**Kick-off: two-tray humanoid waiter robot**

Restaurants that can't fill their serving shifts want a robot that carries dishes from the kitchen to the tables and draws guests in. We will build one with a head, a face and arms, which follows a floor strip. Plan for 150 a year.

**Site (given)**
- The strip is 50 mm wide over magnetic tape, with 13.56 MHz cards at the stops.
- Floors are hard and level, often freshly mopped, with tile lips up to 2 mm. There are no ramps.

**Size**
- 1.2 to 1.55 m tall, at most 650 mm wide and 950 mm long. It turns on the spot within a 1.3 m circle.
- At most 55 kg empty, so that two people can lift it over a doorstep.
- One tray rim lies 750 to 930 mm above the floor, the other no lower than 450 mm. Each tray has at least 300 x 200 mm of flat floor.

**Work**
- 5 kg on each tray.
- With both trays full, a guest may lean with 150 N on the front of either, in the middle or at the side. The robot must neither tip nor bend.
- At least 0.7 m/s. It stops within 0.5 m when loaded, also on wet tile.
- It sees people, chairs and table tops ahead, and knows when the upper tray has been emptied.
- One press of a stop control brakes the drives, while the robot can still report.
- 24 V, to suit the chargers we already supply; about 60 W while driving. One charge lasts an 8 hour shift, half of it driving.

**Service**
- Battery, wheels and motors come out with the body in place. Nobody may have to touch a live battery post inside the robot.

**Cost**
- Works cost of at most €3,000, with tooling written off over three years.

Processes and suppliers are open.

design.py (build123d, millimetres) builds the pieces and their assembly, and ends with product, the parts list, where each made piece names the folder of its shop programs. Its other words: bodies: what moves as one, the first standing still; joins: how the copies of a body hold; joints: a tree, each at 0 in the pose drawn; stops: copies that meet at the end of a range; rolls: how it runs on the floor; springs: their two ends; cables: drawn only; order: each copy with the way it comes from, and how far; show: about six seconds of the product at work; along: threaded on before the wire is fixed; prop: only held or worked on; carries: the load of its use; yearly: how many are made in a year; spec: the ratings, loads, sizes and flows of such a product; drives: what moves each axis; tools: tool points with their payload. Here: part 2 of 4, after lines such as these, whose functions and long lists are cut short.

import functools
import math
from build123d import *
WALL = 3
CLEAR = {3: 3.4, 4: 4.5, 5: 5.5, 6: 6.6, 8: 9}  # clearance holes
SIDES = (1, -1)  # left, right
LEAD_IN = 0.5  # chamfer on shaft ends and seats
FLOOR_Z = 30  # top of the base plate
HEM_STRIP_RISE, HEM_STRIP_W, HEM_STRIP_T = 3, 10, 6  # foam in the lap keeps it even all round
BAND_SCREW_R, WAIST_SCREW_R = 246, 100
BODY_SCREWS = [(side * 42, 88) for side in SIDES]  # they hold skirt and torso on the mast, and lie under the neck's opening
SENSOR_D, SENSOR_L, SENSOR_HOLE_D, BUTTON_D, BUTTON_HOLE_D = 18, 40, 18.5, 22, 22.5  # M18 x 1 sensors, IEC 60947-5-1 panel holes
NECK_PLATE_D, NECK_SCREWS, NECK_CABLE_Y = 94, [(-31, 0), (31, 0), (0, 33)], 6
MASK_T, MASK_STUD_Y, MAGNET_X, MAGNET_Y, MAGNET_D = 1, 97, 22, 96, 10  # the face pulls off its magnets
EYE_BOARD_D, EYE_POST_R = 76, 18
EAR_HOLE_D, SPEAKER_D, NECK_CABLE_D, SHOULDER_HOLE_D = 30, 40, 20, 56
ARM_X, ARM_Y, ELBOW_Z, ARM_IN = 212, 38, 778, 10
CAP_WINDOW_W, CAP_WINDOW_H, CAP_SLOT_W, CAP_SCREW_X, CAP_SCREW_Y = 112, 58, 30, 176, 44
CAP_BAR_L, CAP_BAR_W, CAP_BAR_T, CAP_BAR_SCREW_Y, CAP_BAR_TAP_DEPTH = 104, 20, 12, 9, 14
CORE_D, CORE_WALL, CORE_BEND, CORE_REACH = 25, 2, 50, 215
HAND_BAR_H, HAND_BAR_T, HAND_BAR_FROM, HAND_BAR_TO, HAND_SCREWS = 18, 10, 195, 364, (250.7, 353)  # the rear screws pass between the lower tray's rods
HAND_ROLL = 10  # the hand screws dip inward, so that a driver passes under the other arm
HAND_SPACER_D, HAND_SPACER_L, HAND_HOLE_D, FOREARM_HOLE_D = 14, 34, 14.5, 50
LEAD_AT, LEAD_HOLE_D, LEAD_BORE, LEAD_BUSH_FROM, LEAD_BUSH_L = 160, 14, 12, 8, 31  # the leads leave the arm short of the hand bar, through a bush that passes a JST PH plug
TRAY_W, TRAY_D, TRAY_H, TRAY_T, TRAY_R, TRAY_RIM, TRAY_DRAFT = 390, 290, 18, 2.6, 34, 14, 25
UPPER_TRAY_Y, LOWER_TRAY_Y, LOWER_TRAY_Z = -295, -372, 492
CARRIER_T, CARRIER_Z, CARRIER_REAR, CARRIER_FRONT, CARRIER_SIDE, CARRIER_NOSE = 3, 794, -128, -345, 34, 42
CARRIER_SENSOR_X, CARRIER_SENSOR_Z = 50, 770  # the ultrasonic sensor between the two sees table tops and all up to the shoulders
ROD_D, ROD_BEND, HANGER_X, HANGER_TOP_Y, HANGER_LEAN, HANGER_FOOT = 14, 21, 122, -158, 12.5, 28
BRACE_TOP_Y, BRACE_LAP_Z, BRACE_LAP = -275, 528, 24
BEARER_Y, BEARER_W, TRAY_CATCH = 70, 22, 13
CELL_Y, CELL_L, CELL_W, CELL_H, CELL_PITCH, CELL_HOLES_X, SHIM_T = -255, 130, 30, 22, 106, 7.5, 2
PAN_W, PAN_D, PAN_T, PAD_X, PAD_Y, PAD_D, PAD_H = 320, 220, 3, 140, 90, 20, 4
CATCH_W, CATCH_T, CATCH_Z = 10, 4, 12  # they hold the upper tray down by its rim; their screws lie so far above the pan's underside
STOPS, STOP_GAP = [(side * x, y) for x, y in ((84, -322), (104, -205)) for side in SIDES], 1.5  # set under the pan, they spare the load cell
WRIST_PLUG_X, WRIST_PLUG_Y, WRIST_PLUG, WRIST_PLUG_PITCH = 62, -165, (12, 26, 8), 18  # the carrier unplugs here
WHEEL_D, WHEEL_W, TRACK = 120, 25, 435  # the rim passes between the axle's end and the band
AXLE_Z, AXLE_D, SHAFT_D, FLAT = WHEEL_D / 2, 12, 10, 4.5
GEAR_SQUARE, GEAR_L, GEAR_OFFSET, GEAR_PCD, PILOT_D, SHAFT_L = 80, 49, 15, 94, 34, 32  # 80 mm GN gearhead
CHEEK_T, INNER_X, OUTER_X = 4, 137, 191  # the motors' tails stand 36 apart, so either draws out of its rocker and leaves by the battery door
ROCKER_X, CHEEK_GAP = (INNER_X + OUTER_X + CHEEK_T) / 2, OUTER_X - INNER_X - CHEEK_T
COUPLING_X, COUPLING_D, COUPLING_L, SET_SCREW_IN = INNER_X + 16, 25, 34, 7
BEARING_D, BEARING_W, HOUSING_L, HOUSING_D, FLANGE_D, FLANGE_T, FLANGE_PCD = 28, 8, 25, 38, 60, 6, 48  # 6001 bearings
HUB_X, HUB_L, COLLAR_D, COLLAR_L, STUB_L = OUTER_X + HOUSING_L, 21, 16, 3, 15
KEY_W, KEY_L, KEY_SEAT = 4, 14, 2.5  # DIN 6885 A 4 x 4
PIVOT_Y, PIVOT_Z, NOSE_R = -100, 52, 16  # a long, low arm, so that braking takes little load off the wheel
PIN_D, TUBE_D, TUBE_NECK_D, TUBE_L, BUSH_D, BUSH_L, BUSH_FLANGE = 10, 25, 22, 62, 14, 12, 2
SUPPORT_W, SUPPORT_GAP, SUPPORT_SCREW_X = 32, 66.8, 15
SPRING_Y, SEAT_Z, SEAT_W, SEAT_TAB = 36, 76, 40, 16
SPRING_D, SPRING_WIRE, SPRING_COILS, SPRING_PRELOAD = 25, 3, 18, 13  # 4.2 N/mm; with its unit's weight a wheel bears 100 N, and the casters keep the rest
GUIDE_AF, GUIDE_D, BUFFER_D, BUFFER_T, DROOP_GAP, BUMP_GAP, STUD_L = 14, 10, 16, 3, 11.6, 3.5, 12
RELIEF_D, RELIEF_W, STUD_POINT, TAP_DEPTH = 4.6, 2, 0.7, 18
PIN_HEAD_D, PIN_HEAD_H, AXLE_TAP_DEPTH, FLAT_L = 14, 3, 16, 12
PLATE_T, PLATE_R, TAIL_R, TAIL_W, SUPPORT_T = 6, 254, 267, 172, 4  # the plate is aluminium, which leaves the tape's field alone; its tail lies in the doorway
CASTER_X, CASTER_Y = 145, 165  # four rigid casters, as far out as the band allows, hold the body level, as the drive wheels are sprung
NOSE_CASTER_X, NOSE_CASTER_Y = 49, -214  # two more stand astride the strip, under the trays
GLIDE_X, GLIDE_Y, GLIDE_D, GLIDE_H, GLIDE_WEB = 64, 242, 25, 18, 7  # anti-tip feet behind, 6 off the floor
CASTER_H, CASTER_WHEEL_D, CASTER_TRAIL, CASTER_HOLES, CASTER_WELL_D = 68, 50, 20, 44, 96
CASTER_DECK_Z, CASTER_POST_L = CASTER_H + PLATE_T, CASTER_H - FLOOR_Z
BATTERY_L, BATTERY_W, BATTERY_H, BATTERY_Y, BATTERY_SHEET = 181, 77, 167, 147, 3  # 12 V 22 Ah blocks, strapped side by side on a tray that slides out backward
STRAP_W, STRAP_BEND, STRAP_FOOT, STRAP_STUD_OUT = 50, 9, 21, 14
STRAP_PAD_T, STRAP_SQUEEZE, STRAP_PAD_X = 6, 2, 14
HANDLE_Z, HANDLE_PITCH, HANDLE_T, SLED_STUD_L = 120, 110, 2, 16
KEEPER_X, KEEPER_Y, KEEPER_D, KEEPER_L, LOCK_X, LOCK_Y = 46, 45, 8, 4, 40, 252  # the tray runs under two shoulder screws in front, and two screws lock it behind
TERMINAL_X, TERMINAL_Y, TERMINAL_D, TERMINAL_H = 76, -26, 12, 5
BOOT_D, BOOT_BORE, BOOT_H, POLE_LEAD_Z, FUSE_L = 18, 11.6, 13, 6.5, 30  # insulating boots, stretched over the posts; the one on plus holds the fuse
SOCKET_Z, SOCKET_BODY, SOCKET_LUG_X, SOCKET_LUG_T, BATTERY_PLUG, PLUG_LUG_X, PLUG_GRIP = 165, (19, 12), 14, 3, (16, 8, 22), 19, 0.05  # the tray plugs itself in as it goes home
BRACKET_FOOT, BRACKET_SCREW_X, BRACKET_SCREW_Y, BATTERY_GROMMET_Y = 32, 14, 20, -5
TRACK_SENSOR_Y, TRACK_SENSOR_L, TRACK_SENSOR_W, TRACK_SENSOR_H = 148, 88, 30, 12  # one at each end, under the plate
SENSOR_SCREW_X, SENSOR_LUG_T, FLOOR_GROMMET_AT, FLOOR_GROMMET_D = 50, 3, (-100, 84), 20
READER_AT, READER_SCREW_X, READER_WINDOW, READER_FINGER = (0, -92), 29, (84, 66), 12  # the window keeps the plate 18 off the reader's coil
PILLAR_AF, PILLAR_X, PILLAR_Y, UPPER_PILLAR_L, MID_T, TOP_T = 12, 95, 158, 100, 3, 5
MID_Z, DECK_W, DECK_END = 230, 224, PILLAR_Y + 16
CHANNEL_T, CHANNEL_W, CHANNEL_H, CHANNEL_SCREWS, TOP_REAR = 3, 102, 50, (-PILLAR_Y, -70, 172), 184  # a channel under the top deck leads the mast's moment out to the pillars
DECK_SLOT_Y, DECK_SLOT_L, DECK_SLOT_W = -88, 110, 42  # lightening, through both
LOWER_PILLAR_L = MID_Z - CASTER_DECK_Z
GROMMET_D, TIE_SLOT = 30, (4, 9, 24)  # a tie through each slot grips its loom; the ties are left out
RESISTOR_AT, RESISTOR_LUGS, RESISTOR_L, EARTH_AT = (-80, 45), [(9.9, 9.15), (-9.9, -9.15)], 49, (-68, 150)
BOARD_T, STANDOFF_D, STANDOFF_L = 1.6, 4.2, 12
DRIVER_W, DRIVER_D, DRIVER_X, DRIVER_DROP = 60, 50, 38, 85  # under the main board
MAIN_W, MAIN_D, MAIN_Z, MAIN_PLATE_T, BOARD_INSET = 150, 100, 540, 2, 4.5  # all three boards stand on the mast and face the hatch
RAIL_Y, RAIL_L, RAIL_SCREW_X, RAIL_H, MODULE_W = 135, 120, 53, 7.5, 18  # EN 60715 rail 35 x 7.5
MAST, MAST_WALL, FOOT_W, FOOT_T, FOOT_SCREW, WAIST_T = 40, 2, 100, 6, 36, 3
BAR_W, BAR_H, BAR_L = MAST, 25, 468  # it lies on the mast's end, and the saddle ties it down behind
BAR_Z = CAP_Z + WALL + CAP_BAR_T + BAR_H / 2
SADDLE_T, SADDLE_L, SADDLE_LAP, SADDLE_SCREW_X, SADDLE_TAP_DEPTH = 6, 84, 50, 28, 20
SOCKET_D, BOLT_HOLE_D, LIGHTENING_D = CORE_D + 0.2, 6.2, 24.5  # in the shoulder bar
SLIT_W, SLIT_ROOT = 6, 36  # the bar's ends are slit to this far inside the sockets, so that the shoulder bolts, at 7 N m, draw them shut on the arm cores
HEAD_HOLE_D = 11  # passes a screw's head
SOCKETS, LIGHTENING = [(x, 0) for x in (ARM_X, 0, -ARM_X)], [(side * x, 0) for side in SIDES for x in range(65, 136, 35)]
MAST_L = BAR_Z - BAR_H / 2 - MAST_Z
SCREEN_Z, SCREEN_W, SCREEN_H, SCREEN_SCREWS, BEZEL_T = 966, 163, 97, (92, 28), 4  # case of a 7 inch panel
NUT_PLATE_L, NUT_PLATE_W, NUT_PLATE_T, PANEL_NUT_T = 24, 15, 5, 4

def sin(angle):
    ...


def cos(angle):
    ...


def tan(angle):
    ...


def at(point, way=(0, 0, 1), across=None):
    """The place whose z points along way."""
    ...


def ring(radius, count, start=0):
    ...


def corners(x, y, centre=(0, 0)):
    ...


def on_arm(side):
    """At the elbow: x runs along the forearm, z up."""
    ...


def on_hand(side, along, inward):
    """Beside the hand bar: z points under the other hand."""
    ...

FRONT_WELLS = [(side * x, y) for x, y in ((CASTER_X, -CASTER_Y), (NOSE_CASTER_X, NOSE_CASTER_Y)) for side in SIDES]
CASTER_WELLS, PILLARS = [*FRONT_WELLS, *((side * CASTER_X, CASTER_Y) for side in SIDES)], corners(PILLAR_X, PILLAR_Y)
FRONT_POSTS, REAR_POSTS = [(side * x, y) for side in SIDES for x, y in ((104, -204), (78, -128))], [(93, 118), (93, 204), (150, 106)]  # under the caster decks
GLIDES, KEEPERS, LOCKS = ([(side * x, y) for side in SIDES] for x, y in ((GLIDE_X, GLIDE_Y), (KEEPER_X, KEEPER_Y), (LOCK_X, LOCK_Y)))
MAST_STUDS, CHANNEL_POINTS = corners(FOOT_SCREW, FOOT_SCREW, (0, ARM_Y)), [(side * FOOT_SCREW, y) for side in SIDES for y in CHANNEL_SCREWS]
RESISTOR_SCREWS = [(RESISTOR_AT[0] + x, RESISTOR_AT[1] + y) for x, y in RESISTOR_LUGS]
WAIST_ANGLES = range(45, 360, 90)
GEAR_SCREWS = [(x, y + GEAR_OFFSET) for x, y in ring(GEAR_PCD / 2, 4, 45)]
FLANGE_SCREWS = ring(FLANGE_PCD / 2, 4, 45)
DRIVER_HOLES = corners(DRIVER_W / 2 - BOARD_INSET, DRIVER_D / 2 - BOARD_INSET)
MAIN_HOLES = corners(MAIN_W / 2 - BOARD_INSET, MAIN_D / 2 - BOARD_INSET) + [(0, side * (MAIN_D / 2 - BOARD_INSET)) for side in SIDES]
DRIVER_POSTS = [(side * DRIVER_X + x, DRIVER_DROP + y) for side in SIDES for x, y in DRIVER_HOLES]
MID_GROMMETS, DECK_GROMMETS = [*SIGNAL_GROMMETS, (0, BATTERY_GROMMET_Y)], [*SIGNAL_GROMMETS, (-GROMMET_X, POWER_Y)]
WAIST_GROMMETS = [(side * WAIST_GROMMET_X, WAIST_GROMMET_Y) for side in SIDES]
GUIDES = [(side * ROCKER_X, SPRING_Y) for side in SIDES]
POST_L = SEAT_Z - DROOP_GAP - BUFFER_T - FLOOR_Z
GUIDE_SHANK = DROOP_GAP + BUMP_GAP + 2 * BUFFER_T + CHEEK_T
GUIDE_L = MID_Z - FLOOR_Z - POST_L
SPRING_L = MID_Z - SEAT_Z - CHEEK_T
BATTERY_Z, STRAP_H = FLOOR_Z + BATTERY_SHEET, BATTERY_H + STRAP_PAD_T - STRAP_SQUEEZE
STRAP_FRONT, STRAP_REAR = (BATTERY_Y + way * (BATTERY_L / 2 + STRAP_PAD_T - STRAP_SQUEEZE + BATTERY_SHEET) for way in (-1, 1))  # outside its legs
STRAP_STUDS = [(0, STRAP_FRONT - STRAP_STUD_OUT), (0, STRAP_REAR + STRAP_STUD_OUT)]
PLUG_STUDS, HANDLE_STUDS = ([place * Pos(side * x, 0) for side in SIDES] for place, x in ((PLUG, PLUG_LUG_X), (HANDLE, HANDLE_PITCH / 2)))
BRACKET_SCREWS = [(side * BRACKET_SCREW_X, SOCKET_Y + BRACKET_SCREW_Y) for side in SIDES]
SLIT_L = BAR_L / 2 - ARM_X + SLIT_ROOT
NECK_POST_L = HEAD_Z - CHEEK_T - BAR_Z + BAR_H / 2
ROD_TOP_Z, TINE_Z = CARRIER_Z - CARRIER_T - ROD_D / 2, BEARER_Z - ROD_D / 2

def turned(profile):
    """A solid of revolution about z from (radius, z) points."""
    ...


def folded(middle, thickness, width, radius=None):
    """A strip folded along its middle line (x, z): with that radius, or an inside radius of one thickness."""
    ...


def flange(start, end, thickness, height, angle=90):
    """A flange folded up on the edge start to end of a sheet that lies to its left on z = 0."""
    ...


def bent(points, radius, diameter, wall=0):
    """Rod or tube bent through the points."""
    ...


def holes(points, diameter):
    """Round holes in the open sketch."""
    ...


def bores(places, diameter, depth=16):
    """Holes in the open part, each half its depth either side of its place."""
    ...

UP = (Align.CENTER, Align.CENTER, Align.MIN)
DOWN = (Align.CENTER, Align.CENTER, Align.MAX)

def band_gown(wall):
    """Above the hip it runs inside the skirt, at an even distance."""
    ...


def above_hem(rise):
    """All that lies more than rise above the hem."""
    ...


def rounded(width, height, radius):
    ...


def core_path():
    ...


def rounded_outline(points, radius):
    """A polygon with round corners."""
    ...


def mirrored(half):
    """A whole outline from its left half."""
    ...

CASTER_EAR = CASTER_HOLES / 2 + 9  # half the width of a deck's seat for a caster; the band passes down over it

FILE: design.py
def caster_deck(outline, wells, screws):
    with BuildPart() as part:
        with BuildSketch():
            add(rounded_outline(outline, 7))
            holes(screws, CLEAR[6])
            holes([point for well in wells for point in corners(CASTER_HOLES / 2, CASTER_HOLES / 2, well)], 6)
        extrude(amount=PLATE_T)
    return part.part


def make_caster_deck():
    """Carries the four front casters and two pillars."""
    side, nose = CASTER_X + CASTER_EAR, NOSE_CASTER_Y - CASTER_EAR
    half = [(52, -150), (68, -117), (92, -117), (112, CASTER_EAR - CASTER_Y), (side, CASTER_EAR - CASTER_Y), (side, -CASTER_EAR - CASTER_Y), (116, -CASTER_EAR - CASTER_Y), (112, -209),
            (NOSE_CASTER_X + CASTER_EAR, -223), (NOSE_CASTER_X + CASTER_EAR, nose), (NOSE_CASTER_X - CASTER_EAR, nose), (NOSE_CASTER_X - CASTER_EAR, nose + 15)]
    return caster_deck(mirrored(half), FRONT_WELLS, FRONT_POSTS + PILLARS[:2])


def make_rear_deck():
    """Carries one caster and one pillar, beside the battery tray; turned over, it serves on the right."""
    inner, side, back = 84, CASTER_X + CASTER_EAR, CASTER_Y + CASTER_EAR
    outline = [(inner, 110), (160, 94), (side, CASTER_Y - CASTER_EAR), (side, back), (116, back), (100, 214), (inner, 214)]
    return caster_deck(outline, [(CASTER_X, CASTER_Y)], [*REAR_POSTS, (PILLAR_X, PILLAR_Y)])


def make_pivot_support():
    x, height = (SUPPORT_GAP + SUPPORT_T) / 2, PIVOT_Z - FLOOR_Z
    with BuildPart() as part:
        add(folded(mirrored([(x, height + 15), (x, SUPPORT_T / 2)]), SUPPORT_T, SUPPORT_W))
        fillet(part.edges().filter_by(Axis.X).group_by(Axis.Z)[-1], 12)
        bores([(side * SUPPORT_SCREW_X, 0) for side in SIDES], CLEAR[6])
        bores([at((0, 0, height), (1, 0, 0))], PIN_D, 100)
    return part.part


def cheek(outline, screws, thread):
    """One side of a rocker, about the wheel axis; the outline runs from under its arm round to the arm's top."""
    tip, top, bottom = PIVOT_Y - NOSE_R, PIVOT_Z - AXLE_Z + NOSE_R, PIVOT_Z - AXLE_Z - NOSE_R
    with BuildPart() as part:
        with BuildSketch():
            add(rounded_outline([(tip, bottom), (-60, bottom), *outline, (-72, top), (tip, top)], 8))
            holes([(0, 0)], PILOT_D)
            holes([(PIVOT_Y, PIVOT_Z - AXLE_Z)], TUBE_NECK_D + 0.3)
            holes(screws, thread)
            with Locations((SPRING_Y, SEAT_Z + CHEEK_T / 2 - AXLE_Z)):
                Rectangle(SEAT_TAB + 0.3, CHEEK_T + 0.3, mode=Mode.SUBTRACT)
        extrude(amount=CHEEK_T)
    return part.part


def make_inner_cheek():
    return cheek([(-43, -27), (43, -27), (57, 4), (57, 30), (43, 57), (-43, 57)], GEAR_SCREWS, 5)


def make_outer_cheek():
    return cheek([(-22, -31), (26, -31), (57, 4), (57, 31), (-24, 31)], FLANGE_SCREWS, 4)


def make_spring_seat():
    with BuildPart() as part:
        with BuildSketch():
            Rectangle(CHEEK_GAP, SEAT_W)
            Rectangle(OUTER_X - INNER_X + CHEEK_T - 1, SEAT_TAB)
            SlotOverall(GUIDE_D + 7, GUIDE_D + 1, rotation=90, mode=Mode.SUBTRACT)
        extrude(amount=CHEEK_T)
    return part.part


def make_pivot_tube():
    end, shoulder, neck, bore = TUBE_L / 2, CHEEK_GAP / 2, TUBE_NECK_D / 2, BUSH_D / 2
    half = [(bore, end), (neck - LEAD_IN, end), (neck, end - LEAD_IN), (neck, shoulder), (TUBE_D / 2, shoulder)]
    return turned([*half, *((r, -z) for r, z in reversed(half))])


PIN_R, PIN_GRIP, CLIP_D, CLIP_T = PIN_D / 2 - 0.025, SUPPORT_GAP + 2 * SUPPORT_T + 0.8, 8, 1
PIN_L, CLIP_GROOVE = PIN_GRIP + 4, CLIP_T + 0.05  # groove for a DIN 6799 clip
HOUSING_PILOT_R, HOUSING_BORE_R, SEAT_D = PILOT_D / 2 - 0.025, 12.25, BEARING_D - 0.02  # N7
AXLE_R, STUB_R, AXLE_L = AXLE_D / 2 + 0.003, SHAFT_D / 2 - 0.01, HOUSING_L + HUB_L - 0.5  # k5 and f7
SPACER_BORE, SPACER_L = AXLE_D + 0.2, HOUSING_L - 2 * BEARING_W
KEY_AT = HOUSING_L + HUB_L / 2 - 1


def make_pivot_pin():
    head, groove = PIN_HEAD_D / 2, -PIN_GRIP - CLIP_GROOVE
    return turned([(0, PIN_HEAD_H), (head - LEAD_IN, PIN_HEAD_H), (head, PIN_HEAD_H - LEAD_IN), (head, 0), (PIN_R, 0), (PIN_R, -PIN_GRIP), (CLIP_D / 2, -PIN_GRIP),
                   (CLIP_D / 2, groove), (PIN_R, groove), (PIN_R, LEAD_IN - PIN_L), (PIN_R - LEAD_IN, -PIN_L), (0, -PIN_L)])


def make_bearing_housing():
    seat, body, rim, face = SEAT_D / 2, HOUSING_D / 2, FLANGE_D / 2, CHEEK_T + FLANGE_T
    with BuildPart() as part:
        add(turned([(seat + LEAD_IN, 0), (HOUSING_PILOT_R - LEAD_IN, 0), (HOUSING_PILOT_R, LEAD_IN), (HOUSING_PILOT_R, CHEEK_T), (rim, CHEEK_T), (rim, face), (body, face),
                    (body, HOUSING_L - LEAD_IN), (body - LEAD_IN, HOUSING_L), (seat + LEAD_IN, HOUSING_L), (seat, HOUSING_L - LEAD_IN), (seat, HOUSING_L - BEARING_W),
                    (HOUSING_BORE_R, HOUSING_L - BEARING_W), (HOUSING_BORE_R, BEARING_W), (seat, BEARING_W), (seat, LEAD_IN)]))
        bores(FLANGE_SCREWS, CLEAR[4], 2 * face)
    return part.part


def make_axle():
    tail = -COLLAR_L - STUB_L
    with BuildPart() as part:
        add(turned([(0, tail), (STUB_R - LEAD_IN, tail), (STUB_R, tail + LEAD_IN), (STUB_R, -COLLAR_L), (COLLAR_D / 2, -COLLAR_L), (COLLAR_D / 2, 0), (AXLE_R, 0),
                    (AXLE_R, AXLE_L - LEAD_IN), (AXLE_R - LEAD_IN, AXLE_L), (2.5, AXLE_L), (2.5, AXLE_L - AXLE_TAP_DEPTH), (0, AXLE_L - AXLE_TAP_DEPTH)]))
        with Locations((0, FLAT, tail)):  # for the coupling's set screw
            Box(SHAFT_D, 2, FLAT_L, align=(Align.CENTER, Align.MIN, Align.MIN), mode=Mode.SUBTRACT)
        with BuildSketch(Plane((0, AXLE_D / 2 - KEY_SEAT, KEY_AT), x_dir=(0, 0, 1), z_dir=(0, 1, 0))):
            SlotOverall(KEY_L, KEY_W)
        extrude(amount=KEY_W, mode=Mode.SUBTRACT)
    return part.part


def sleeve(outside, bore, length):
    with BuildPart() as part:
        Cylinder(outside / 2, length, align=UP)
        Cylinder(bore / 2, length, align=UP, mode=Mode.SUBTRACT)
    return part.part


def make_bearing_spacer():
    return sleeve(COLLAR_D, SPACER_BORE, SPACER_L)


def make_hand_spacer():
    return sleeve(HAND_SPACER_D, CLEAR[6], HAND_SPACER_L)


def hex_post(flats, length, foot="tapped", depth=TAP_DEPTH):
    """Hexagon bar from z = 0, tapped M6 on top; its foot is tapped too, or has an M6 stud."""
    with BuildPart() as part:
        with BuildSketch():
            RegularPolygon(flats / 2, 6, major_radius=False)
        extrude(amount=length)
        with Locations((0, 0, length)):
            Cylinder(3, depth, align=DOWN, mode=Mode.SUBTRACT)
        if foot == "tapped":
            Cylinder(3, depth, align=UP, mode=Mode.SUBTRACT)
        elif foot == "stud":
            add(stud())
    return part.part


def stud():
    return turned([(0, 0), (RELIEF_D / 2, 0), (RELIEF_D / 2, -RELIEF_W), (3, -RELIEF_W), (3, STUD_POINT - STUD_L), (3 - STUD_POINT, -STUD_L), (0, -STUD_L)])


def make_lower_pillar():
    return hex_post(PILLAR_AF, LOWER_PILLAR_L)


def make_caster_post():
    return hex_post(PILLAR_AF, CASTER_POST_L, depth=CASTER_POST_L / 2)


def make_upper_pillar():
    return hex_post(PILLAR_AF, UPPER_PILLAR_L, "stud")


def make_spring_post():
    return hex_post(GUIDE_AF, POST_L)


def make_guide_bolt():
    with BuildPart() as part:
        with Locations((0, 0, GUIDE_SHANK)):
            add(hex_post(GUIDE_AF, GUIDE_L - GUIDE_SHANK, "plain"))
        Cylinder(GUIDE_D / 2, GUIDE_SHANK, align=UP)
        add(stud())
    return part.part


def make_buffer():
    return sleeve(BUFFER_D, GUIDE_D + 0.2, BUFFER_T)


def make_spring():
    return sleeve(SPRING_D, SPRING_D - 2 * SPRING_WIRE, SPRING_L)


def make_battery_tray():
    t, lead, neck = BATTERY_SHEET, 4, KEEPER_D / 2 + 0.3
    x, front, rear = BATTERY_W, STRAP_FRONT - STRAP_FOOT, STRAP_REAR + STRAP_FOOT
    ends = BATTERY_Y - BATTERY_L / 2 + 10, BATTERY_Y + BATTERY_L / 2 - 10
    with BuildPart() as part:
        with BuildSketch():
            Polygon(*mirrored([(KEEPER_X + 16, front), (x, ends[0] - 10), (x, ends[1] + 10), (LOCK_X + 10, rear - 5), (STRAP_W / 2, rear)]), align=None)
            with Locations(*KEEPERS):  # open slots, whose mouths lead the tray in line with the socket
                Circle(neck, mode=Mode.SUBTRACT)
                Polygon(*mirrored([(neck + lead, front - KEEPER_Y), (neck, front - KEEPER_Y + lead), (neck, 0)]), align=None, mode=Mode.SUBTRACT)
            with Locations(*[(side * x, y + way * t / 2) for side in SIDES for y, way in zip(ends, (-1, 1))]):  # reliefs at the bends
                SlotCenterToCenter(2 * t, t, mode=Mode.SUBTRACT)
            holes(STRAP_STUDS, 5)
            holes(LOCKS, CLEAR[6])
            with Locations(*[(side * BATTERY_W / 2, BATTERY_Y) for side in SIDES]):
                RectangleRounded(40, 130, 12, mode=Mode.SUBTRACT)
        extrude(amount=t)
        for side in SIDES:
            add(flange((side * x, ends[::side][0]), (side * x, ends[::side][1]), t, 18))
    return part.part


def strap_path():
    t = BATTERY_SHEET
    front, rear, top = STRAP_FRONT + t / 2, STRAP_REAR - t / 2, STRAP_H + t / 2
    return [(STRAP_FRONT - STRAP_FOOT, t / 2), (front, t / 2), (front, top), (rear, top), (rear, t / 2), (STRAP_REAR + STRAP_FOOT, t / 2)]


STRAP_HOLES = [Pos(0, 0, -BATTERY_Z) * place for place in PLUG_STUDS + HANDLE_STUDS]


def make_battery_strap():
    """It lies over the joint between the blocks, and carries the plug in front and the handle behind."""
    with BuildPart() as part:
        add(folded(strap_path(), BATTERY_SHEET, STRAP_W, STRAP_BEND).rotate(Axis.Z, 90))
        bores(STRAP_STUDS, CLEAR[6])
        bores(STRAP_HOLES, 5)
    return part.part


def make_strap_pad():
    with BuildPart() as part:
        with BuildSketch():
            RectangleRounded(40, 20, 3)
        extrude(amount=STRAP_PAD_T)
    return part.part


def make_socket_bracket():
    """Hangs the battery socket under the middle deck."""
    t, drop = BATTERY_SHEET, MID_Z - SOCKET_Z
    with BuildPart() as part:
        add(folded([(BRACKET_FOOT, t / 2), (t / 2, t / 2), (t / 2, drop + SOCKET_LUG_X + 8)], t, STRAP_W).rotate(Axis.Z, 90))
        bores([(side * BRACKET_SCREW_X, BRACKET_SCREW_Y) for side in SIDES], CLEAR[5])
        with Locations((0, 0, drop)):
            Box(SOCKET_BODY[1] + 0.4, 4 * t, SOCKET_BODY[0] + 0.4, mode=Mode.SUBTRACT)
        bores([at((0, 0, drop + side * SOCKET_LUG_X), (0, 1, 0)) for side in SIDES], 3)
    return part.part


def cable_ways(points):
    """Holes for grommets in the open sketch, each with a slot for a tie outside it."""
    width, length, beside = TIE_SLOT
    holes(points, GROMMET_D)
    with Locations(*[(x + math.copysign(beside, x), y) for x, y in points]):
        SlotOverall(length, width, rotation=90, mode=Mode.SUBTRACT)


def make_middle_deck():
    half, ear = DECK_W / 2, ROCKER_X + 20
    with BuildPart() as part:
        with BuildSketch():
            add(rounded_outline(mirrored([(half, -DECK_END), (half, -110), (ear, 10), (ear, 62), (half, 132), (half, DECK_END)]), 14))
            holes(PILLARS + GUIDES, CLEAR[6])
            holes(BRACKET_SCREWS, CLEAR[5])
            cable_ways(MID_GROMMETS)
            with Locations((0, 110), (0, -100)):  # lightening
                RectangleRounded(110, 76, 14, mode=Mode.SUBTRACT)
        extrude(amount=MID_T)
    return part.part


def make_top_deck():
    with BuildPart() as part:
        with BuildSketch():
            with Locations((0, (TOP_REAR - DECK_END) / 2)):
                RectangleRounded(DECK_W, DECK_END + TOP_REAR, 14)
            holes(PILLARS + CHANNEL_POINTS, CLEAR[6])
            holes(MAST_STUDS, 8)
            cable_ways(DECK_GROMMETS)
            holes([EARTH_AT, *((side * RAIL_SCREW_X, RAIL_Y) for side in SIDES)], 4)
            holes(RESISTOR_SCREWS, 3)
            with Locations((0, DECK_SLOT_Y)):
                SlotOverall(DECK_SLOT_L, DECK_SLOT_W, rotation=90, mode=Mode.SUBTRACT)
        extrude(amount=TOP_T)
    return part.part


def make_deck_channel():
    """The mast's bolts pass through its web; its legs hang down."""
    t, x = CHANNEL_T, (CHANNEL_W - CHANNEL_T) / 2
    front, rear = CHANNEL_SCREWS[0] - 10, CHANNEL_SCREWS[-1] + 10
    with BuildPart() as part:
        with Locations((0, (front + rear) / 2)):
            add(folded(mirrored([(x, CHANNEL_H), (x, t / 2)]), t, rear - front))
        fillet(part.edges().filter_by(Axis.X).group_by(Axis.Z)[-1], 25)
        bores(CHANNEL_POINTS, CLEAR[6])
        bores(MAST_STUDS, CLEAR[8])
        with BuildSketch():
            with Locations((0, DECK_SLOT_Y), (0, -DECK_SLOT_Y)):
                SlotOverall(DECK_SLOT_L, DECK_SLOT_W, rotation=90)
        extrude(amount=t, mode=Mode.SUBTRACT)
    return part.part


def square_tube(size, wall, length):
    with BuildPart() as part:
        with BuildSketch():
            RectangleRounded(size, size, 2 * wall)
            RectangleRounded(size - 2 * wall, size - 2 * wall, wall, mode=Mode.SUBTRACT)
        extrude(amount=length)
    return part.part


def make_mast():
    return square_tube(MAST, MAST_WALL, MAST_L)


def make_mast_foot():
    with BuildPart() as part:
        with BuildSketch():
            RectangleRounded(FOOT_W, FOOT_W, 10)
            holes(corners(FOOT_SCREW, FOOT_SCREW), CLEAR[8])
            holes([(0, 0)], 28)  # vents and drains the mast
        extrude(amount=FOOT_T)
    return part.part


def make_waist_plate():
    with BuildPart() as part:
        with BuildSketch():
            Circle(WAIST_SCREW_R + 11)
            with Locations((0, ARM_Y + 0.3)):  # welded where it lies against the mast's front
                RectangleRounded(MAST + 0.6, MAST + 0.6, 2 * MAST_WALL, mode=Mode.SUBTRACT)
            holes(ring(WAIST_SCREW_R, 4, WAIST_ANGLES[0]), HEAD_HOLE_D)  # the waist screws' heads drop in, and place the shells
            holes(BODY_SCREWS, 5)
            holes([(0, -48)], 84)
            holes([(side * 68, 0) for side in SIDES], 50)
            cable_ways(WAIST_GROMMETS)
        extrude(amount=WAIST_T)
    return part.part


def make_board_plate():
    rim, length = 3, MAIN_D / 2 + DRIVER_DROP + DRIVER_D / 2
    with BuildPart() as part:
        with BuildSketch():
            with Locations((0, (length - MAIN_D) / 2)):
                RectangleRounded(MAIN_W + 2 * rim, length + 2 * rim, 6)
            holes(MAIN_HOLES + DRIVER_POSTS, STANDOFF_D)
            with Locations(*[(side * 42, 0) for side in SIDES]):  # lightening; the inner edges are welded to the mast
                RectangleRounded(52, MAIN_D - 30, 6, mode=Mode.SUBTRACT)
            with Locations(*[(side * DRIVER_X, DRIVER_DROP) for side in SIDES]):  # air behind the drivers
                RectangleRounded(DRIVER_W - 26, DRIVER_D - 10, 6, mode=Mode.SUBTRACT)
        extrude(amount=MAIN_PLATE_T)
    return part.part


def make_saddle():
    tail, low = MAST / 2 - 2 * MAST_WALL, -BAR_H / 2
    with BuildPart() as part:
        with BuildSketch():
            add(rounded_outline(mirrored([(tail, low - SADDLE_LAP), (tail, low - 26), (SADDLE_L / 2, low), (SADDLE_L / 2, BAR_H / 2)]), 5))
            holes([(side * SADDLE_SCREW_X, 0) for side in SIDES], CLEAR[8])
            holes([(0, 0)], HEAD_HOLE_D)
        extrude(amount=SADDLE_T)
    return part.part


def make_shoulder_bar():
    with BuildPart() as part:
        Box(BAR_L, BAR_W, BAR_H)
        bores(SOCKETS, SOCKET_D, BAR_H)
        chamfer(part.edges().filter_by(GeomType.CIRCLE), LEAD_IN)
        bores(LIGHTENING, LIGHTENING_D, BAR_H)
        with BuildSketch():
            with Locations(*[(side * BAR_L / 2, 0) for side in SIDES]):
                SlotOverall(2 * SLIT_L, SLIT_W)
        extrude(amount=BAR_H / 2, both=True, mode=Mode.SUBTRACT)
        bores([at((side * ARM_X, 0, 0), (0, 1, 0)) for side in SIDES], BOLT_HOLE_D, BAR_W)
        bores([at((0, BAR_W / 2, 0), (0, 1, 0))], HEAD_HOLE_D, BAR_W)
        bores([at((0, -BAR_W / 2, 0), (0, 1, 0))], 6, BAR_W)  # tapped for the neck bolt
        bores([at((side * SADDLE_SCREW_X, BAR_W / 2, 0), (0, 1, 0)) for side in SIDES], 8, 2 * SADDLE_TAP_DEPTH)
        bores([(x, y, -BAR_H / 2) for x, y in corners(CAP_SCREW_X, CAP_BAR_SCREW_Y)], 5, 2 * CAP_BAR_TAP_DEPTH)
    return part.part


def make_cap_bar():
    """Lies across under the shoulder bar; the sleeve cap's floor is screwed up against it."""
    with BuildPart() as part:
        Box(CAP_BAR_W, CAP_BAR_L, CAP_BAR_T, align=UP)
        bores([(0, side * CAP_BAR_SCREW_Y) for side in SIDES], CLEAR[5], 2 * CAP_BAR_T)
        bores([(0, CAP_SCREW_Y)], 5, 2 * CAP_BAR_T)
    return part.part


def make_neck_post():
    with BuildPart() as part:
        add(sleeve(CORE_D, CORE_D - 2 * CORE_WALL, NECK_POST_L))
        bores([at((0, 0, BAR_H / 2), (0, 1, 0))], BOLT_HOLE_D, 2 * CORE_D)
    return part.part


def make_neck_plate():
    with BuildPart() as part:
        with BuildSketch():
            Circle(NECK_PLATE_D / 2)
            holes(NECK_SCREWS, CLEAR[5])
            holes([(0, NECK_CABLE_Y)], NECK_CABLE_D + 4)  # the head's smaller hole keeps the cables off this edge
        extrude(amount=CHEEK_T)
    return part.part


def make_left_core():
    with BuildPart() as part:
        add(bent(core_path(), CORE_BEND, CORE_D, CORE_WALL))
        bores([at((0, 0, BAR_Z - ELBOW_Z), (cos(ARM_IN), sin(ARM_IN), 0))], BOLT_HOLE_D, 2 * CORE_D)
        bores([on_arm(1).inverse() * on_hand(1, LEAD_AT, CORE_D / 2)], LEAD_HOLE_D, CORE_D)
    return part.part


def make_right_core():
    with BuildPart() as part:
        add(make_left_core())
        mirror(about=Plane.XZ, mode=Mode.REPLACE)
    return part.part


def make_hand_bar():
    bottom = math.sqrt((CORE_D / 2 - CORE_WALL) ** 2 - (HAND_BAR_T / 2) ** 2)  # it goes in loosely, and is welded as it lies in the tube
    with BuildPart() as part:
        with BuildSketch():
            with Locations(((HAND_BAR_FROM + HAND_BAR_TO) / 2, HAND_BAR_H / 2 - bottom)):
                RectangleRounded(HAND_BAR_TO - HAND_BAR_FROM, HAND_BAR_H, 4)
            holes([(along, 0) for along in HAND_SCREWS], 6)
        extrude(amount=HAND_BAR_T)
    return part.part


def make_nut_plate():
    with BuildPart() as part:
        with BuildSketch():
            RectangleRounded(NUT_PLATE_L, NUT_PLATE_W, 2)
            holes([(0, 0)], 5)
        extrude(amount=NUT_PLATE_T)
    return part.part


# ---------------------------------------------------------------- tray carrier
CARRIER_OFFSET = HAND_BAR_T / 2 + HAND_SPACER_L  # from the forearm's axis to the carrier's side
CARRIER = Pos(0, 0, CARRIER_Z) * Rot(0, 180, 0)  # its flanges hang down
NOSE_SENSORS = (CARRIER_SENSOR_X, -CARRIER_SENSOR_X, 0)
WRIST_PLUGS = [*(at((x, WRIST_PLUG_Y, CARRIER_Z - CARRIER_T), (0, 0, -1), (1, 0, 0)) for x in (WRIST_PLUG_X, -WRIST_PLUG_X, WRIST_PLUG_PITCH - WRIST_PLUG_X)),
               Pos(WRIST_PLUG_X, WRIST_PLUG_Y, CARRIER_Z)]


def carrier_edge(y):
    """Half the width of the carrier's flat top."""
    inward = (CARRIER_OFFSET + 2 * CARRIER_T) / cos(HAND_ROLL) + (CARRIER_Z - 2 * CARRIER_T - ELBOW_Z) * tan(HAND_ROLL)
    return ARM_X - inward / cos(ARM_IN) - (ARM_Y - y) * tan(ARM_IN)

def make_carrier():
    t = CARRIER_T
    rear, side_end, front = CARRIER_REAR, CARRIER_FRONT + 8, CARRIER_FRONT
    nose = carrier_edge(front) - 10
    with BuildPart() as part:
        with BuildSketch():
            Polygon(*mirrored([(nose, front), (nose, front + 4), (carrier_edge(side_end) - 3, front + 4), (carrier_edge(side_end) - 3, side_end), (carrier_edge(side_end), side_end),
                               (carrier_edge(rear), rear)]), align=None)
            holes([(side * CELL_HOLES_X, CELL_Y + CELL_PITCH / 2) for side in SIDES], CLEAR[6])
            holes(STOPS, CLEAR[6])
            holes([(side * 58, -276) for side in SIDES], 64)
        extrude(amount=t)
        add(flange((carrier_edge(side_end), side_end), (carrier_edge(rear), rear), t, CARRIER_SIDE, 90 - HAND_ROLL))
        add(flange((-carrier_edge(rear), rear), (-carrier_edge(side_end), side_end), t, CARRIER_SIDE, 90 - HAND_ROLL))
        add(flange((-nose, front), (nose, front), t, CARRIER_NOSE))
        bores([CARRIER.inverse() * on_hand(side, along, CARRIER_OFFSET) for side in SIDES for along in HAND_SCREWS], CLEAR[6], 3 * t)
        bores([at((x, front - t, CARRIER_Z - CARRIER_SENSOR_Z), (0, 1, 0)) for x in NOSE_SENSORS], SENSOR_HOLE_D, 3 * t)
    return part.part


def hanger_y(z):
    return HANGER_TOP_Y - (ROD_TOP_Z - z) * tan(HANGER_LEAN)


def hanger_path():
    tip = LOWER_TRAY_Y - TRAY_D / 2 + TRAY_RIM - ROD_D / 2
    return [(0, HANGER_TOP_Y + HANGER_FOOT, ROD_TOP_Z), (0, HANGER_TOP_Y, ROD_TOP_Z), (0, hanger_y(TINE_Z), TINE_Z), (0, tip, TINE_Z), (0, tip, LOWER_TRAY_Z + TRAY_CATCH)]


def brace_path():
    lap = [(0, hanger_y(z) - ROD_D / cos(HANGER_LEAN), z) for z in (BRACE_LAP_Z, BRACE_LAP_Z + BRACE_LAP)]
    return [*lap, (0, BRACE_TOP_Y, ROD_TOP_Z), (0, BRACE_TOP_Y - HANGER_FOOT, ROD_TOP_Z)]


def make_hanger():
    return bent(hanger_path(), ROD_BEND, ROD_D)


def make_brace():
    return bent(brace_path(), ROD_BEND, ROD_D)


def make_tray_bearer():  # its ends keep the tray from sliding sideways
    x = TRAY_W / 2 - TRAY_RIM + PAN_T / 2
    with BuildPart() as part:
        add(folded(mirrored([(x, PAN_T + PAD_H + TRAY_CATCH), (x, PAN_T / 2)]), PAN_T, BEARER_W))
        fillet(part.edges().filter_by(Axis.X).group_by(Axis.Z)[-1], 4)
    return part.part


def make_cell_shim():
    with BuildPart() as part:
        with BuildSketch():
            RectangleRounded(CELL_W + 4, CELL_L - CELL_PITCH, 3)
            holes([(side * CELL_HOLES_X, 0) for side in SIDES], CLEAR[6])
        extrude(amount=SHIM_T)
    return part.part


def make_weighing_pan():
    tab, lip = 40, PAN_T + PAD_H + TRAY_CATCH
    x, y = TRAY_W / 2 - TRAY_RIM - PAN_T, TRAY_D / 2 - TRAY_RIM - PAN_T
    with BuildPart() as part:
        with BuildSketch():
            RectangleRounded(PAN_W, PAN_D, 20)
            Rectangle(2 * x, tab)
            Rectangle(tab, 2 * y)
            holes([(side * CELL_HOLES_X, CELL_Y - CELL_PITCH / 2 - UPPER_TRAY_Y) for side in SIDES], CLEAR[6])
            holes([(side * 104, 22) for side in SIDES], 64)
            holes([(0, side * 68) for side in SIDES], 50)
        extrude(amount=PAN_T)
        for side in SIDES:  # tabs that keep the tray from sliding
            add(flange((side * x, -side * tab / 2), (side * x, side * tab / 2), PAN_T, lip))
            add(flange((side * tab / 2, side * y), (-side * tab / 2, side * y), PAN_T, lip))
        bores([at((side * (x + 1.5 * PAN_T), 0, CATCH_Z), (1, 0, 0)) for side in SIDES], 4)  # tapped for the catches
    return part.part


def make_rim_catch():
    """Cut from plate; it is screwed to the pan's side tab and reaches round the upper tray's rim."""
    foot, edge, top = TRAY_W / 2 - TRAY_RIM + PAN_T, TRAY_W / 2 + 1.5, PAN_T + PAD_H + TRAY_H + 1
    leg, out, under = foot + CATCH_T, edge + CATCH_T, top - 5
    outline = [(foot, 6), (leg, 6), (leg, under - CATCH_T), (out, under - CATCH_T), (out, top + CATCH_T), (leg, top + CATCH_T), (leg, top), (edge, top), (edge, under), (foot, under)]
    with BuildPart() as part:
        extrude(Plane.XZ * rounded_outline(outline, 1), CATCH_W / 2, both=True)
        bores([at((foot, 0, CATCH_Z), (1, 0, 0))], CLEAR[4])
    return part.part


# ---------------------------------------------------------------- boards
def board(width, depth, points):
    with BuildPart() as part:
        with BuildSketch():
            RectangleRounded(width, depth, 3)
            holes(points, 3.2)
        extrude(amount=BOARD_T)
    return part.part


def make_main_board():
    return board(MAIN_W, MAIN_D, MAIN_HOLES)


def make_driver_board():
    return board(DRIVER_W, DRIVER_D, DRIVER_HOLES)


def make_eye_board():
    with BuildPart() as part:
        with BuildSketch():
            Circle(EYE_BOARD_D / 2)
            holes([(0, EYE_POST_R), (0, -EYE_POST_R)], 3.2)
        extrude(amount=BOARD_T)
    return part.part


# ---------------------------------------------------------------- bought parts
CAP_HEADS = {4: (7, 4, 3), 5: (8.5, 5, 4), 6: (10, 6, 5), 8: (13, 8, 6)}  # ISO 4762: across, high, key
BUTTON_HEADS = {3: (5.7, 1.65, 2), 4: (7.6, 2.2, 2.5), 5: (9.5, 2.75, 3), 6: (10.5, 3.3, 4)}  # ISO 7380
LOCK_NUTS = {5: (8, 4.7, 6.2), 6: (10, 5.2, 7), 8: (13, 6.8, 9.2)}  # ISO 7040: across flats, hexagon, high


def socket(key, top, depth):
    """A hexagon socket in the open part."""
    with BuildSketch(Plane.XY.offset(top)) as outline:
        RegularPolygon(key / 2, 6, major_radius=False)
    extrude(outline.sketch, -depth, mode=Mode.SUBTRACT)


@functools.cache
def make_cap_screw(size, length):
    across, high, key = CAP_HEADS[size]
    with BuildPart() as part:
        add(turned([(0, -length), (size / 2 - 0.6, -length), (size / 2, 0.6 - length), (size / 2, 0), (across / 2, 0), (across / 2, 0.9 * high), (across / 2 - 0.4, high), (0, high)]))
        socket(key, high, 0.55 * high)
    return part.part


@functools.cache
def make_button_screw(size, length):
    across, high, key = BUTTON_HEADS[size]
    with BuildPart() as part:
        with BuildSketch(Plane.XZ):
            with BuildLine():
                Polyline((0.62 * key, high), (0, high), (0, -length), (0.38 * size, -length), (size / 2, 0.12 * size - length), (size / 2, 0), (across / 2, 0), (across / 2, 0.15 * high))
                RadiusArc((across / 2, 0.15 * high), (0.62 * key, high), -0.65 * across)
            make_face()
        revolve(axis=Axis.Z)
        socket(key, high, 0.6 * high)
    return part.part


def make_set_screw():
    with BuildPart() as part:
        add(turned([(0, 0), (2, 0), (2, -5.5), (1.55, -6), (0, -6)]))
        socket(2, 0, 2.3)
    return part.part


def hex_nut(flats, high, bore):
    with BuildPart() as part:
        with BuildSketch():
            RegularPolygon(flats / 2, 6, major_radius=False)
            holes([(0, 0)], bore)
        extrude(amount=high)
    return part.part


@functools.cache
def make_lock_nut(size):
    flats, hexagon, high = LOCK_NUTS[size]
    with BuildPart() as part:
        add(hex_nut(flats, hexagon, size))
        add(turned([(size / 2, hexagon), (0.47 * flats, hexagon), (0.4 * flats, high), (size / 2, high)]))
    return part.part


STOP_HEAD, STOP_L, STOP_NUT_T = 4, 30, 5.2  # ISO 4017 M6 x 30, ISO 4032 M6


def make_stop_screw():
    with BuildPart() as part:
        with BuildSketch():
            RegularPolygon(5, 6, major_radius=False)
        extrude(amount=STOP_HEAD)
        add(turned([(0, 0), (3, 0), (3, 0.6 - STOP_L), (2.4, -STOP_L), (0, -STOP_L)]))
    return part.part


def make_stop_nut():
    return hex_nut(10, STOP_NUT_T, 6)


def make_magnet():
    return turned([(0, 0), (MAGNET_D / 2, 0), (MAGNET_D / 2, WALL), (0, WALL)])


@functools.cache
def make_clinch_stud(size, length):
    point = 0.12 * size
    return turned([(0, 0), (size / 2, 0), (size / 2, length - point), (size / 2 - point, length), (0, length)])


KEEPER_THREAD_L = 9.5


def make_keeper():
    head = KEEPER_L + 5.5
    with BuildPart() as part:
        add(turned([(0, -KEEPER_THREAD_L), (2.4, -KEEPER_THREAD_L), (3, 0.6 - KEEPER_THREAD_L), (3, 0), (KEEPER_D / 2, 0), (KEEPER_D / 2, KEEPER_L), (6.5, KEEPER_L), (6.5, head - 0.5), (6, head), (0, head)]))
        socket(4, head, 3.3)
    return part.part


def make_glide():
    r = GLIDE_D / 2
    return turned([(CLEAR[5] / 2, 0), (r, 0), (r, 3 - GLIDE_H), (r - 3, -GLIDE_H), (5.5, -GLIDE_H), (5.5, -GLIDE_WEB), (CLEAR[5] / 2, -GLIDE_WEB)])


def make_handle():
    end = HANDLE_PITCH / 2
    with BuildPart() as part:
        add(folded(mirrored([(end + 10, HANDLE_T / 2), (end - 12, HANDLE_T / 2), (end - 22, 15)]), HANDLE_T, 22))
        bores([(side * end, 0) for side in SIDES], CLEAR[5])
    return part.part


def make_core_bush():
    seat = CORE_D / 2 - CORE_WALL
    return turned([(seat - 1, 1), (seat - 0.5, 1.5), (CORE_D / 2 - 0.5, 1.5), (CORE_D / 2 - 0.5, 0), (seat - 0.05, 0), (seat - 0.05, -4.5), (seat - 0.5, -5), (seat - 1, -5)])


def make_hem_strip():
    with BuildPart() as part:
        add(band_gown(-HEM_STRIP_T))
        add(above_hem(HEM_STRIP_RISE), mode=Mode.INTERSECT)
        add(above_hem(HEM_STRIP_RISE + HEM_STRIP_W), mode=Mode.SUBTRACT)
        add(band_gown(0), mode=Mode.SUBTRACT)
    return part.part


def make_brake_resistor():
    with BuildPart() as part:
        Box(13.6, 27, 14, align=UP)
        with BuildSketch():
            with Locations(*RESISTOR_LUGS):
                RectangleRounded(7.6, 8.7, 1)
            holes(RESISTOR_LUGS, 3.2)
        extrude(amount=2)
        with Locations(at((0, 0, 7), (0, 1, 0))):
            Cylinder(1.2, RESISTOR_L)
    return part.part


def make_clip():
    with BuildPart() as part:
        with BuildSketch():
            Circle(8)
            holes([(0, 0)], CLIP_D)
            with Locations((6, 0)):
                Rectangle(12, 0.85 * CLIP_D, mode=Mode.SUBTRACT)
        extrude(amount=CLIP_T)
    return part.part


def make_bush():
    return turned([(PIN_D / 2 + 0.01, BUSH_FLANGE), (10, BUSH_FLANGE), (10, 0), (BUSH_D / 2 + 0.02, 0), (BUSH_D / 2 + 0.02, 0.5 - BUSH_L), (BUSH_D / 2 - 0.3, -BUSH_L), (PIN_D / 2 + 0.01, -BUSH_L)])


def make_inner_ring():
    return sleeve(17.1, AXLE_D, BEARING_W)


def make_outer_ring():
    seal, land = 8.6, 11.6
    return turned([(seal, 0.3), (land, 0.3), (land, 0), (BEARING_D / 2, 0), (BEARING_D / 2, BEARING_W), (land, BEARING_W), (land, BEARING_W - 0.3), (seal, BEARING_W - 0.3)])


def make_gearmotor():
    with BuildPart() as part:
        with BuildSketch():
            with Locations((0, GEAR_OFFSET)):
                RectangleRounded(GEAR_SQUARE, GEAR_SQUARE, 7)
            holes(GEAR_SCREWS, CLEAR[5])
        extrude(amount=-GEAR_L)
        with Locations((0, GEAR_OFFSET, -GEAR_L)):  # motor, brush cap and encoder cover
            add(turned([(0, 0), (31, 0), (31, -46), (30, -46), (30, -54), (28, -56), (21, -56), (21, -68), (19, -70), (0, -70)]))
        Cylinder(PILOT_D / 2 - 0.1, 3, align=UP)
        Cylinder(SHAFT_D / 2 + 0.03, 40, mode=Mode.SUBTRACT)
    return part.part


def make_motor_shaft():
    with BuildPart() as part:
        add(turned([(0, -19.9), (SHAFT_D / 2 - 0.01, -19.9), (SHAFT_D / 2 - 0.01, SHAFT_L - 0.5), (SHAFT_D / 2 - 0.5, SHAFT_L), (0, SHAFT_L)]))
        with Locations((0, FLAT, 8)):
            Box(SHAFT_D, 2, SHAFT_L, align=(Align.CENTER, Align.MIN, Align.MIN), mode=Mode.SUBTRACT)
    return part.part


def make_coupling():
    r, bore, middle = COUPLING_D / 2, SHAFT_D / 2, COUPLING_L / 2 + 1
    with BuildPart() as part:
        add(turned([(bore, 0), (r, 0), (r, 12), (r - 0.5, 12), (r - 0.5, 22), (r, 22), (r, COUPLING_L), (bore, COUPLING_L), (bore, middle + 1.5), (0, middle + 1.5), (0, middle - 1.5), (bore, middle - 1.5)]))
        bores([at((0, r, z), (0, 1, 0)) for z in (SET_SCREW_IN, COUPLING_L - SET_SCREW_IN)], 4, COUPLING_D)
    return part.part


def make_key():
    with BuildPart() as part:
        with BuildSketch(Plane((0, AXLE_D / 2 - KEY_SEAT, KEY_AT), x_dir=(0, 0, 1), z_dir=(0, 1, 0))):
            SlotOverall(KEY_L, KEY_W)
        extrude(amount=KEY_W)
    return part.part


RIM_R, RIM_FROM = 48, TRACK / 2 - WHEEL_W / 2 - HUB_X


def make_wheel_hub():
    bore, back, front = AXLE_D / 2 + 0.01, RIM_FROM, RIM_FROM + WHEEL_W
    with BuildPart() as part:
        add(turned([(bore, 0), (COLLAR_D / 2, 0), (COLLAR_D / 2, 3), (12, 3), (14, 7), (RIM_R - 5, 7), (RIM_R - 4, back), (RIM_R, back), (RIM_R, front), (RIM_R - 4, front),
                    (RIM_R - 5, 12), (14, 12), (12, HUB_L), (bore, HUB_L)]))
        Box(KEY_W + 0.02, AXLE_D / 2 + 1.8, HUB_L, align=(Align.CENTER, Align.MIN, Align.MIN), mode=Mode.SUBTRACT)
        bores([(x, y, 10) for x, y in ring(29, 5, 90)], 18)
    return part.part


def make_tyre():
    with BuildPart() as part:
        with Locations((0, 0, RIM_FROM)):
            add(sleeve(WHEEL_D, 2 * RIM_R, WHEEL_W))
        fillet(part.edges().filter_by(GeomType.CIRCLE).group_by(SortBy.RADIUS)[-1], 5)
    return part.part


def make_caster_plate():
    with BuildPart() as part:
        with BuildSketch():
            RectangleRounded(CASTER_HOLES + 14, CASTER_HOLES + 14, 6)
            holes(corners(CASTER_HOLES / 2, CASTER_HOLES / 2), CLEAR[6])
        extrude(amount=-2)
        add(turned([(0, -2), (20, -2), (19, -7), (4, -7), (4, -12.1), (8, -12.1), (8, -14), (0, -14)]))
    return part.part


def make_caster_fork():
    axle = (CASTER_TRAIL, CASTER_WHEEL_D / 2 - CASTER_H)
    with BuildPart() as part:
        add(turned([(4.05, -7.1), (20, -7.1), (21, -12), (4.05, -12)]))
        for side in SIDES:
            with BuildSketch(Plane.YZ.offset(side * 11)):
                Polygon((-17, -11), (axle[0] - 7, axle[1] - 5), (axle[0] + 6, axle[1] - 5), (axle[0] + 8, axle[1] + 4), (17, -11), align=None)
            extrude(amount=1, both=True)
        with Locations(at((0, *axle), (1, 0, 0))):
            Cylinder(3, 27)
    return part.part


def make_caster_wheel():
    with BuildPart() as part:
        with Locations((0, 0, -9)):
            add(sleeve(CASTER_WHEEL_D, 6.1, 18))
        fillet(part.edges().filter_by(GeomType.CIRCLE).group_by(SortBy.RADIUS)[-1], 4)
        with Locations((0, 0, -9.8)):
            add(sleeve(12, 6.1, 19.6))
    return part.part


def make_battery():
    with BuildPart() as part:
        Box(BATTERY_L, BATTERY_W, BATTERY_H, align=UP)
        fillet(part.edges().filter_by(Axis.Z), 4)
        with Locations(*[(side * TERMINAL_X, TERMINAL_Y, BATTERY_H) for side in SIDES]):
            Cylinder(TERMINAL_D / 2, TERMINAL_H, align=UP)
    return part.part


def boot(tail):
    """It grips a battery post and covers its screw; the lead leaves along +x."""
    with BuildPart() as part:
        Cylinder(BOOT_D / 2, BOOT_H, align=UP)
        Box(tail, BOOT_D, BOOT_H, align=(Align.MIN, Align.CENTER, Align.MIN))
        fillet(part.faces().sort_by(Axis.Z)[-1].edges(), 2)
        Cylinder(BOOT_BORE / 2, BOOT_H - 2, align=UP, mode=Mode.SUBTRACT)
        with Locations(at((0, 0, POLE_LEAD_Z), (1, 0, 0))):
            Cylinder(2, tail, align=UP, mode=Mode.SUBTRACT)
    return part.part


def make_terminal_boot():
    return boot(BOOT_D / 2 + 1)


def make_terminal_fuse():
    return boot(FUSE_L)


def make_battery_socket():
    with BuildPart() as part:
        with BuildSketch():
            RectangleRounded(2 * SOCKET_LUG_X + 8, SOCKET_BODY[1] + 4, 4)
            holes([(side * SOCKET_LUG_X, 0) for side in SIDES], CLEAR[3])
        extrude(amount=SOCKET_LUG_T)
        with BuildSketch():
            RectangleRounded(*SOCKET_BODY, 2)
        extrude(amount=10, both=True)
        with BuildSketch(Plane.XY.offset(-BATTERY_SHEET)):
            RectangleRounded(*(size - PLUG_GRIP for size in BATTERY_PLUG[:2]), 2)
        extrude(amount=-10, mode=Mode.SUBTRACT)
    return part.part


def make_battery_plug():
    with BuildPart() as part:
        with BuildSketch():
            RectangleRounded(2 * PLUG_LUG_X + 12, SOCKET_BODY[1] + 4, 4)
            holes([(side * PLUG_LUG_X, 0) for side in SIDES], CLEAR[5])
        extrude(amount=SOCKET_LUG_T)
        extrude(rounded(*BATTERY_PLUG[:2], 2), SOCKET_LUG_T + BATTERY_PLUG[2])
    return part.part


def make_wrist_plug():
    with BuildPart() as part:
        extrude(rounded(*WRIST_PLUG[:2], 1), WRIST_PLUG[2])
    return part.part


def make_lead_bush():
    return sleeve(LEAD_HOLE_D - 0.1, LEAD_BORE, LEAD_BUSH_L)


def make_track_sensor():
    with BuildPart() as part:
        with BuildSketch():
            RectangleRounded(2 * SENSOR_SCREW_X + 12, TRACK_SENSOR_W, 5)
            holes([(side * SENSOR_SCREW_X, 0) for side in SIDES], CLEAR[4])
        extrude(amount=-SENSOR_LUG_T)
        extrude(rounded(TRACK_SENSOR_L, TRACK_SENSOR_W, 2), -TRACK_SENSOR_H)
    return part.part


def make_card_reader():
    with BuildPart() as part:
        with BuildSketch():
            RectangleRounded(2 * READER_SCREW_X + 12, 30, 5)
            holes([(side * READER_SCREW_X, 0) for side in SIDES], CLEAR[4])
        extrude(amount=3)
        with BuildSketch(Plane.XY.offset(-6)):
            RectangleRounded(40, 30, 3)
        extrude(amount=20)
    return part.part


@functools.cache
def make_grommet(hole, plate):
    r, under = hole / 2 - 0.1, -plate - 0.1
    return turned([(r - 1.4, 1.5), (r + 2, 1.5), (r + 2, 0), (r, 0), (r, under), (r + 0.6, under), (r - 0.5, under - 2), (r - 1.4, under - 2)])


def make_rail():
    with BuildPart() as part:
        with BuildSketch(Plane.YZ):
            half = [(17.5, RAIL_H), (12.5, RAIL_H), (12.5, 1)]
            under = [(13.5, 0), (13.5, RAIL_H - 1), (17.5, RAIL_H - 1)]
            Polygon(*mirrored(half), *((-y, z) for y, z in reversed(under)), *under, align=None)
        extrude(amount=RAIL_L / 2, both=True)
        bores([(side * RAIL_SCREW_X, 0) for side in SIDES], CLEAR[4])
    return part.part


def rail_device(half_outline, lever=0, modules=1):
    """A device that clips over the rail's lips."""
    with BuildPart() as part:
        with BuildSketch(Plane.YZ):
            Polygon(*mirrored([(17.5, RAIL_H), (17.5, RAIL_H - 1), (16.9, RAIL_H - 1), (16.9, RAIL_H - 1.5), (18, 3), *half_outline]), align=None)
        extrude(amount=modules * MODULE_W / 2 - 0.2, both=True)
        if lever:
            with Locations((0, 6, half_outline[-1][1])):
                Box(12, 8, lever, align=UP)
    return part.part


def make_breaker():
    return rail_device([(40, 3), (40, 50), (22.5, 50), (22.5, 70)], 8)


def make_relay():
    return rail_device([(38, 3), (38, 40), (15, 40), (15, 66)])


def make_terminal_block():
    return rail_device([(30, 3), (30, 36), (22, 46)], modules=2)


def barrel_sensor(diameter):
    return turned([(0, 3), (7, 3), (7, 4), (10, 4), (11, 3), (11, 0), (diameter / 2, 0), (diameter / 2, -34), (3, -34), (3, -SENSOR_L), (0, -SENSOR_L)])


def make_threaded_sensor():
    return barrel_sensor(SENSOR_D)


def make_smooth_sensor():
    return barrel_sensor(SENSOR_D - 0.1)


def make_stop_button():
    return turned([(0, 30), (12, 29), (19, 25), (20, 20), (9, 18), (9, 10), (14, 9), (15, 0), (BUTTON_D / 2, 0), (BUTTON_D / 2, -16), (9, -16), (9, -38), (0, -38)])


def make_power_button():
    return turned([(0, 3), (8, 3), (8, 2), (11, 2), (12.5, 1), (12.5, 0), (BUTTON_D / 2, 0), (BUTTON_D / 2, -18), (9, -18), (9, -34), (0, -34)])


def make_charge_socket():
    return turned([(0, -10), (8, -10), (8, 3), (12, 3), (13.5, 2), (13.5, 0), (BUTTON_D / 2, 0), (BUTTON_D / 2, -16), (8, -16), (8, -26), (0, -26)])


def make_screen():
    with BuildPart() as part:
        with BuildSketch():
            RectangleRounded(SCREEN_H + 19, 2 * SCREEN_SCREWS[0] + 16, 8)
            holes([(z, x) for x, z in corners(*SCREEN_SCREWS)], CLEAR[5])
        extrude(amount=BEZEL_T)
        with Locations((0, 0, BEZEL_T)):
            Box(86, 154, 2, mode=Mode.SUBTRACT)
        with BuildSketch():
            RectangleRounded(SCREEN_H, SCREEN_W, 4)
        extrude(amount=-24)
    return part.part


def make_speaker():
    return turned([(0, 5), (6, 5), (16, 0), (SPEAKER_D / 2, 0), (SPEAKER_D / 2, 3), (12, 10), (12, 18), (0, 18)])


def make_microphone():
    return turned([(0, -2), (4.85, -2), (4.85, 0), (18, 0), (18, 1.6), (6, 1.6), (6, 6), (0, 6)])


def make_load_cell():
    with BuildPart() as part:
        Box(CELL_W, CELL_L, CELL_H, align=UP)
        with BuildSketch(Plane.YZ.offset(-CELL_W / 2)):
            with Locations((0, CELL_H / 2)):
                Rectangle(40, 8)
                with Locations((20, 0), (-20, 0)):
                    Circle(9)
        extrude(amount=CELL_W, mode=Mode.SUBTRACT)
        bores(corners(CELL_HOLES_X, CELL_PITCH / 2), 6, 2 * CELL_H)
    return part.part


def make_pad():
    return turned([(0, 0), (PAD_D / 2, 0), (0.42 * PAD_D, -PAD_H), (0, -PAD_H)])


def make_dish():
    with BuildPart() as part:
        with BuildSketch(Plane.XZ):
            with BuildLine():
                Polyline((0, 31), (20, 31), (20, 35), (24, 35), (24, 31))
                RadiusArc((24, 31), (56, 0), 70)
                Line((56, 0), (52, 0))
                RadiusArc((52, 0), (22, 27), -66)
                Polyline((22, 27), (0, 27), (0, 31))
            make_face()
        revolve(axis=Axis.Z)
    return part.part


def make_wheel_washer():
    return sleeve(15, 5.3, 1.2)


def make_standoff():
    return sleeve(STANDOFF_D, 3, STANDOFF_L)


def make_sensor_nut():
    return hex_nut(24, PANEL_NUT_T, SENSOR_D)


def make_button_nut():
    return hex_nut(27, PANEL_NUT_T, BUTTON_D)
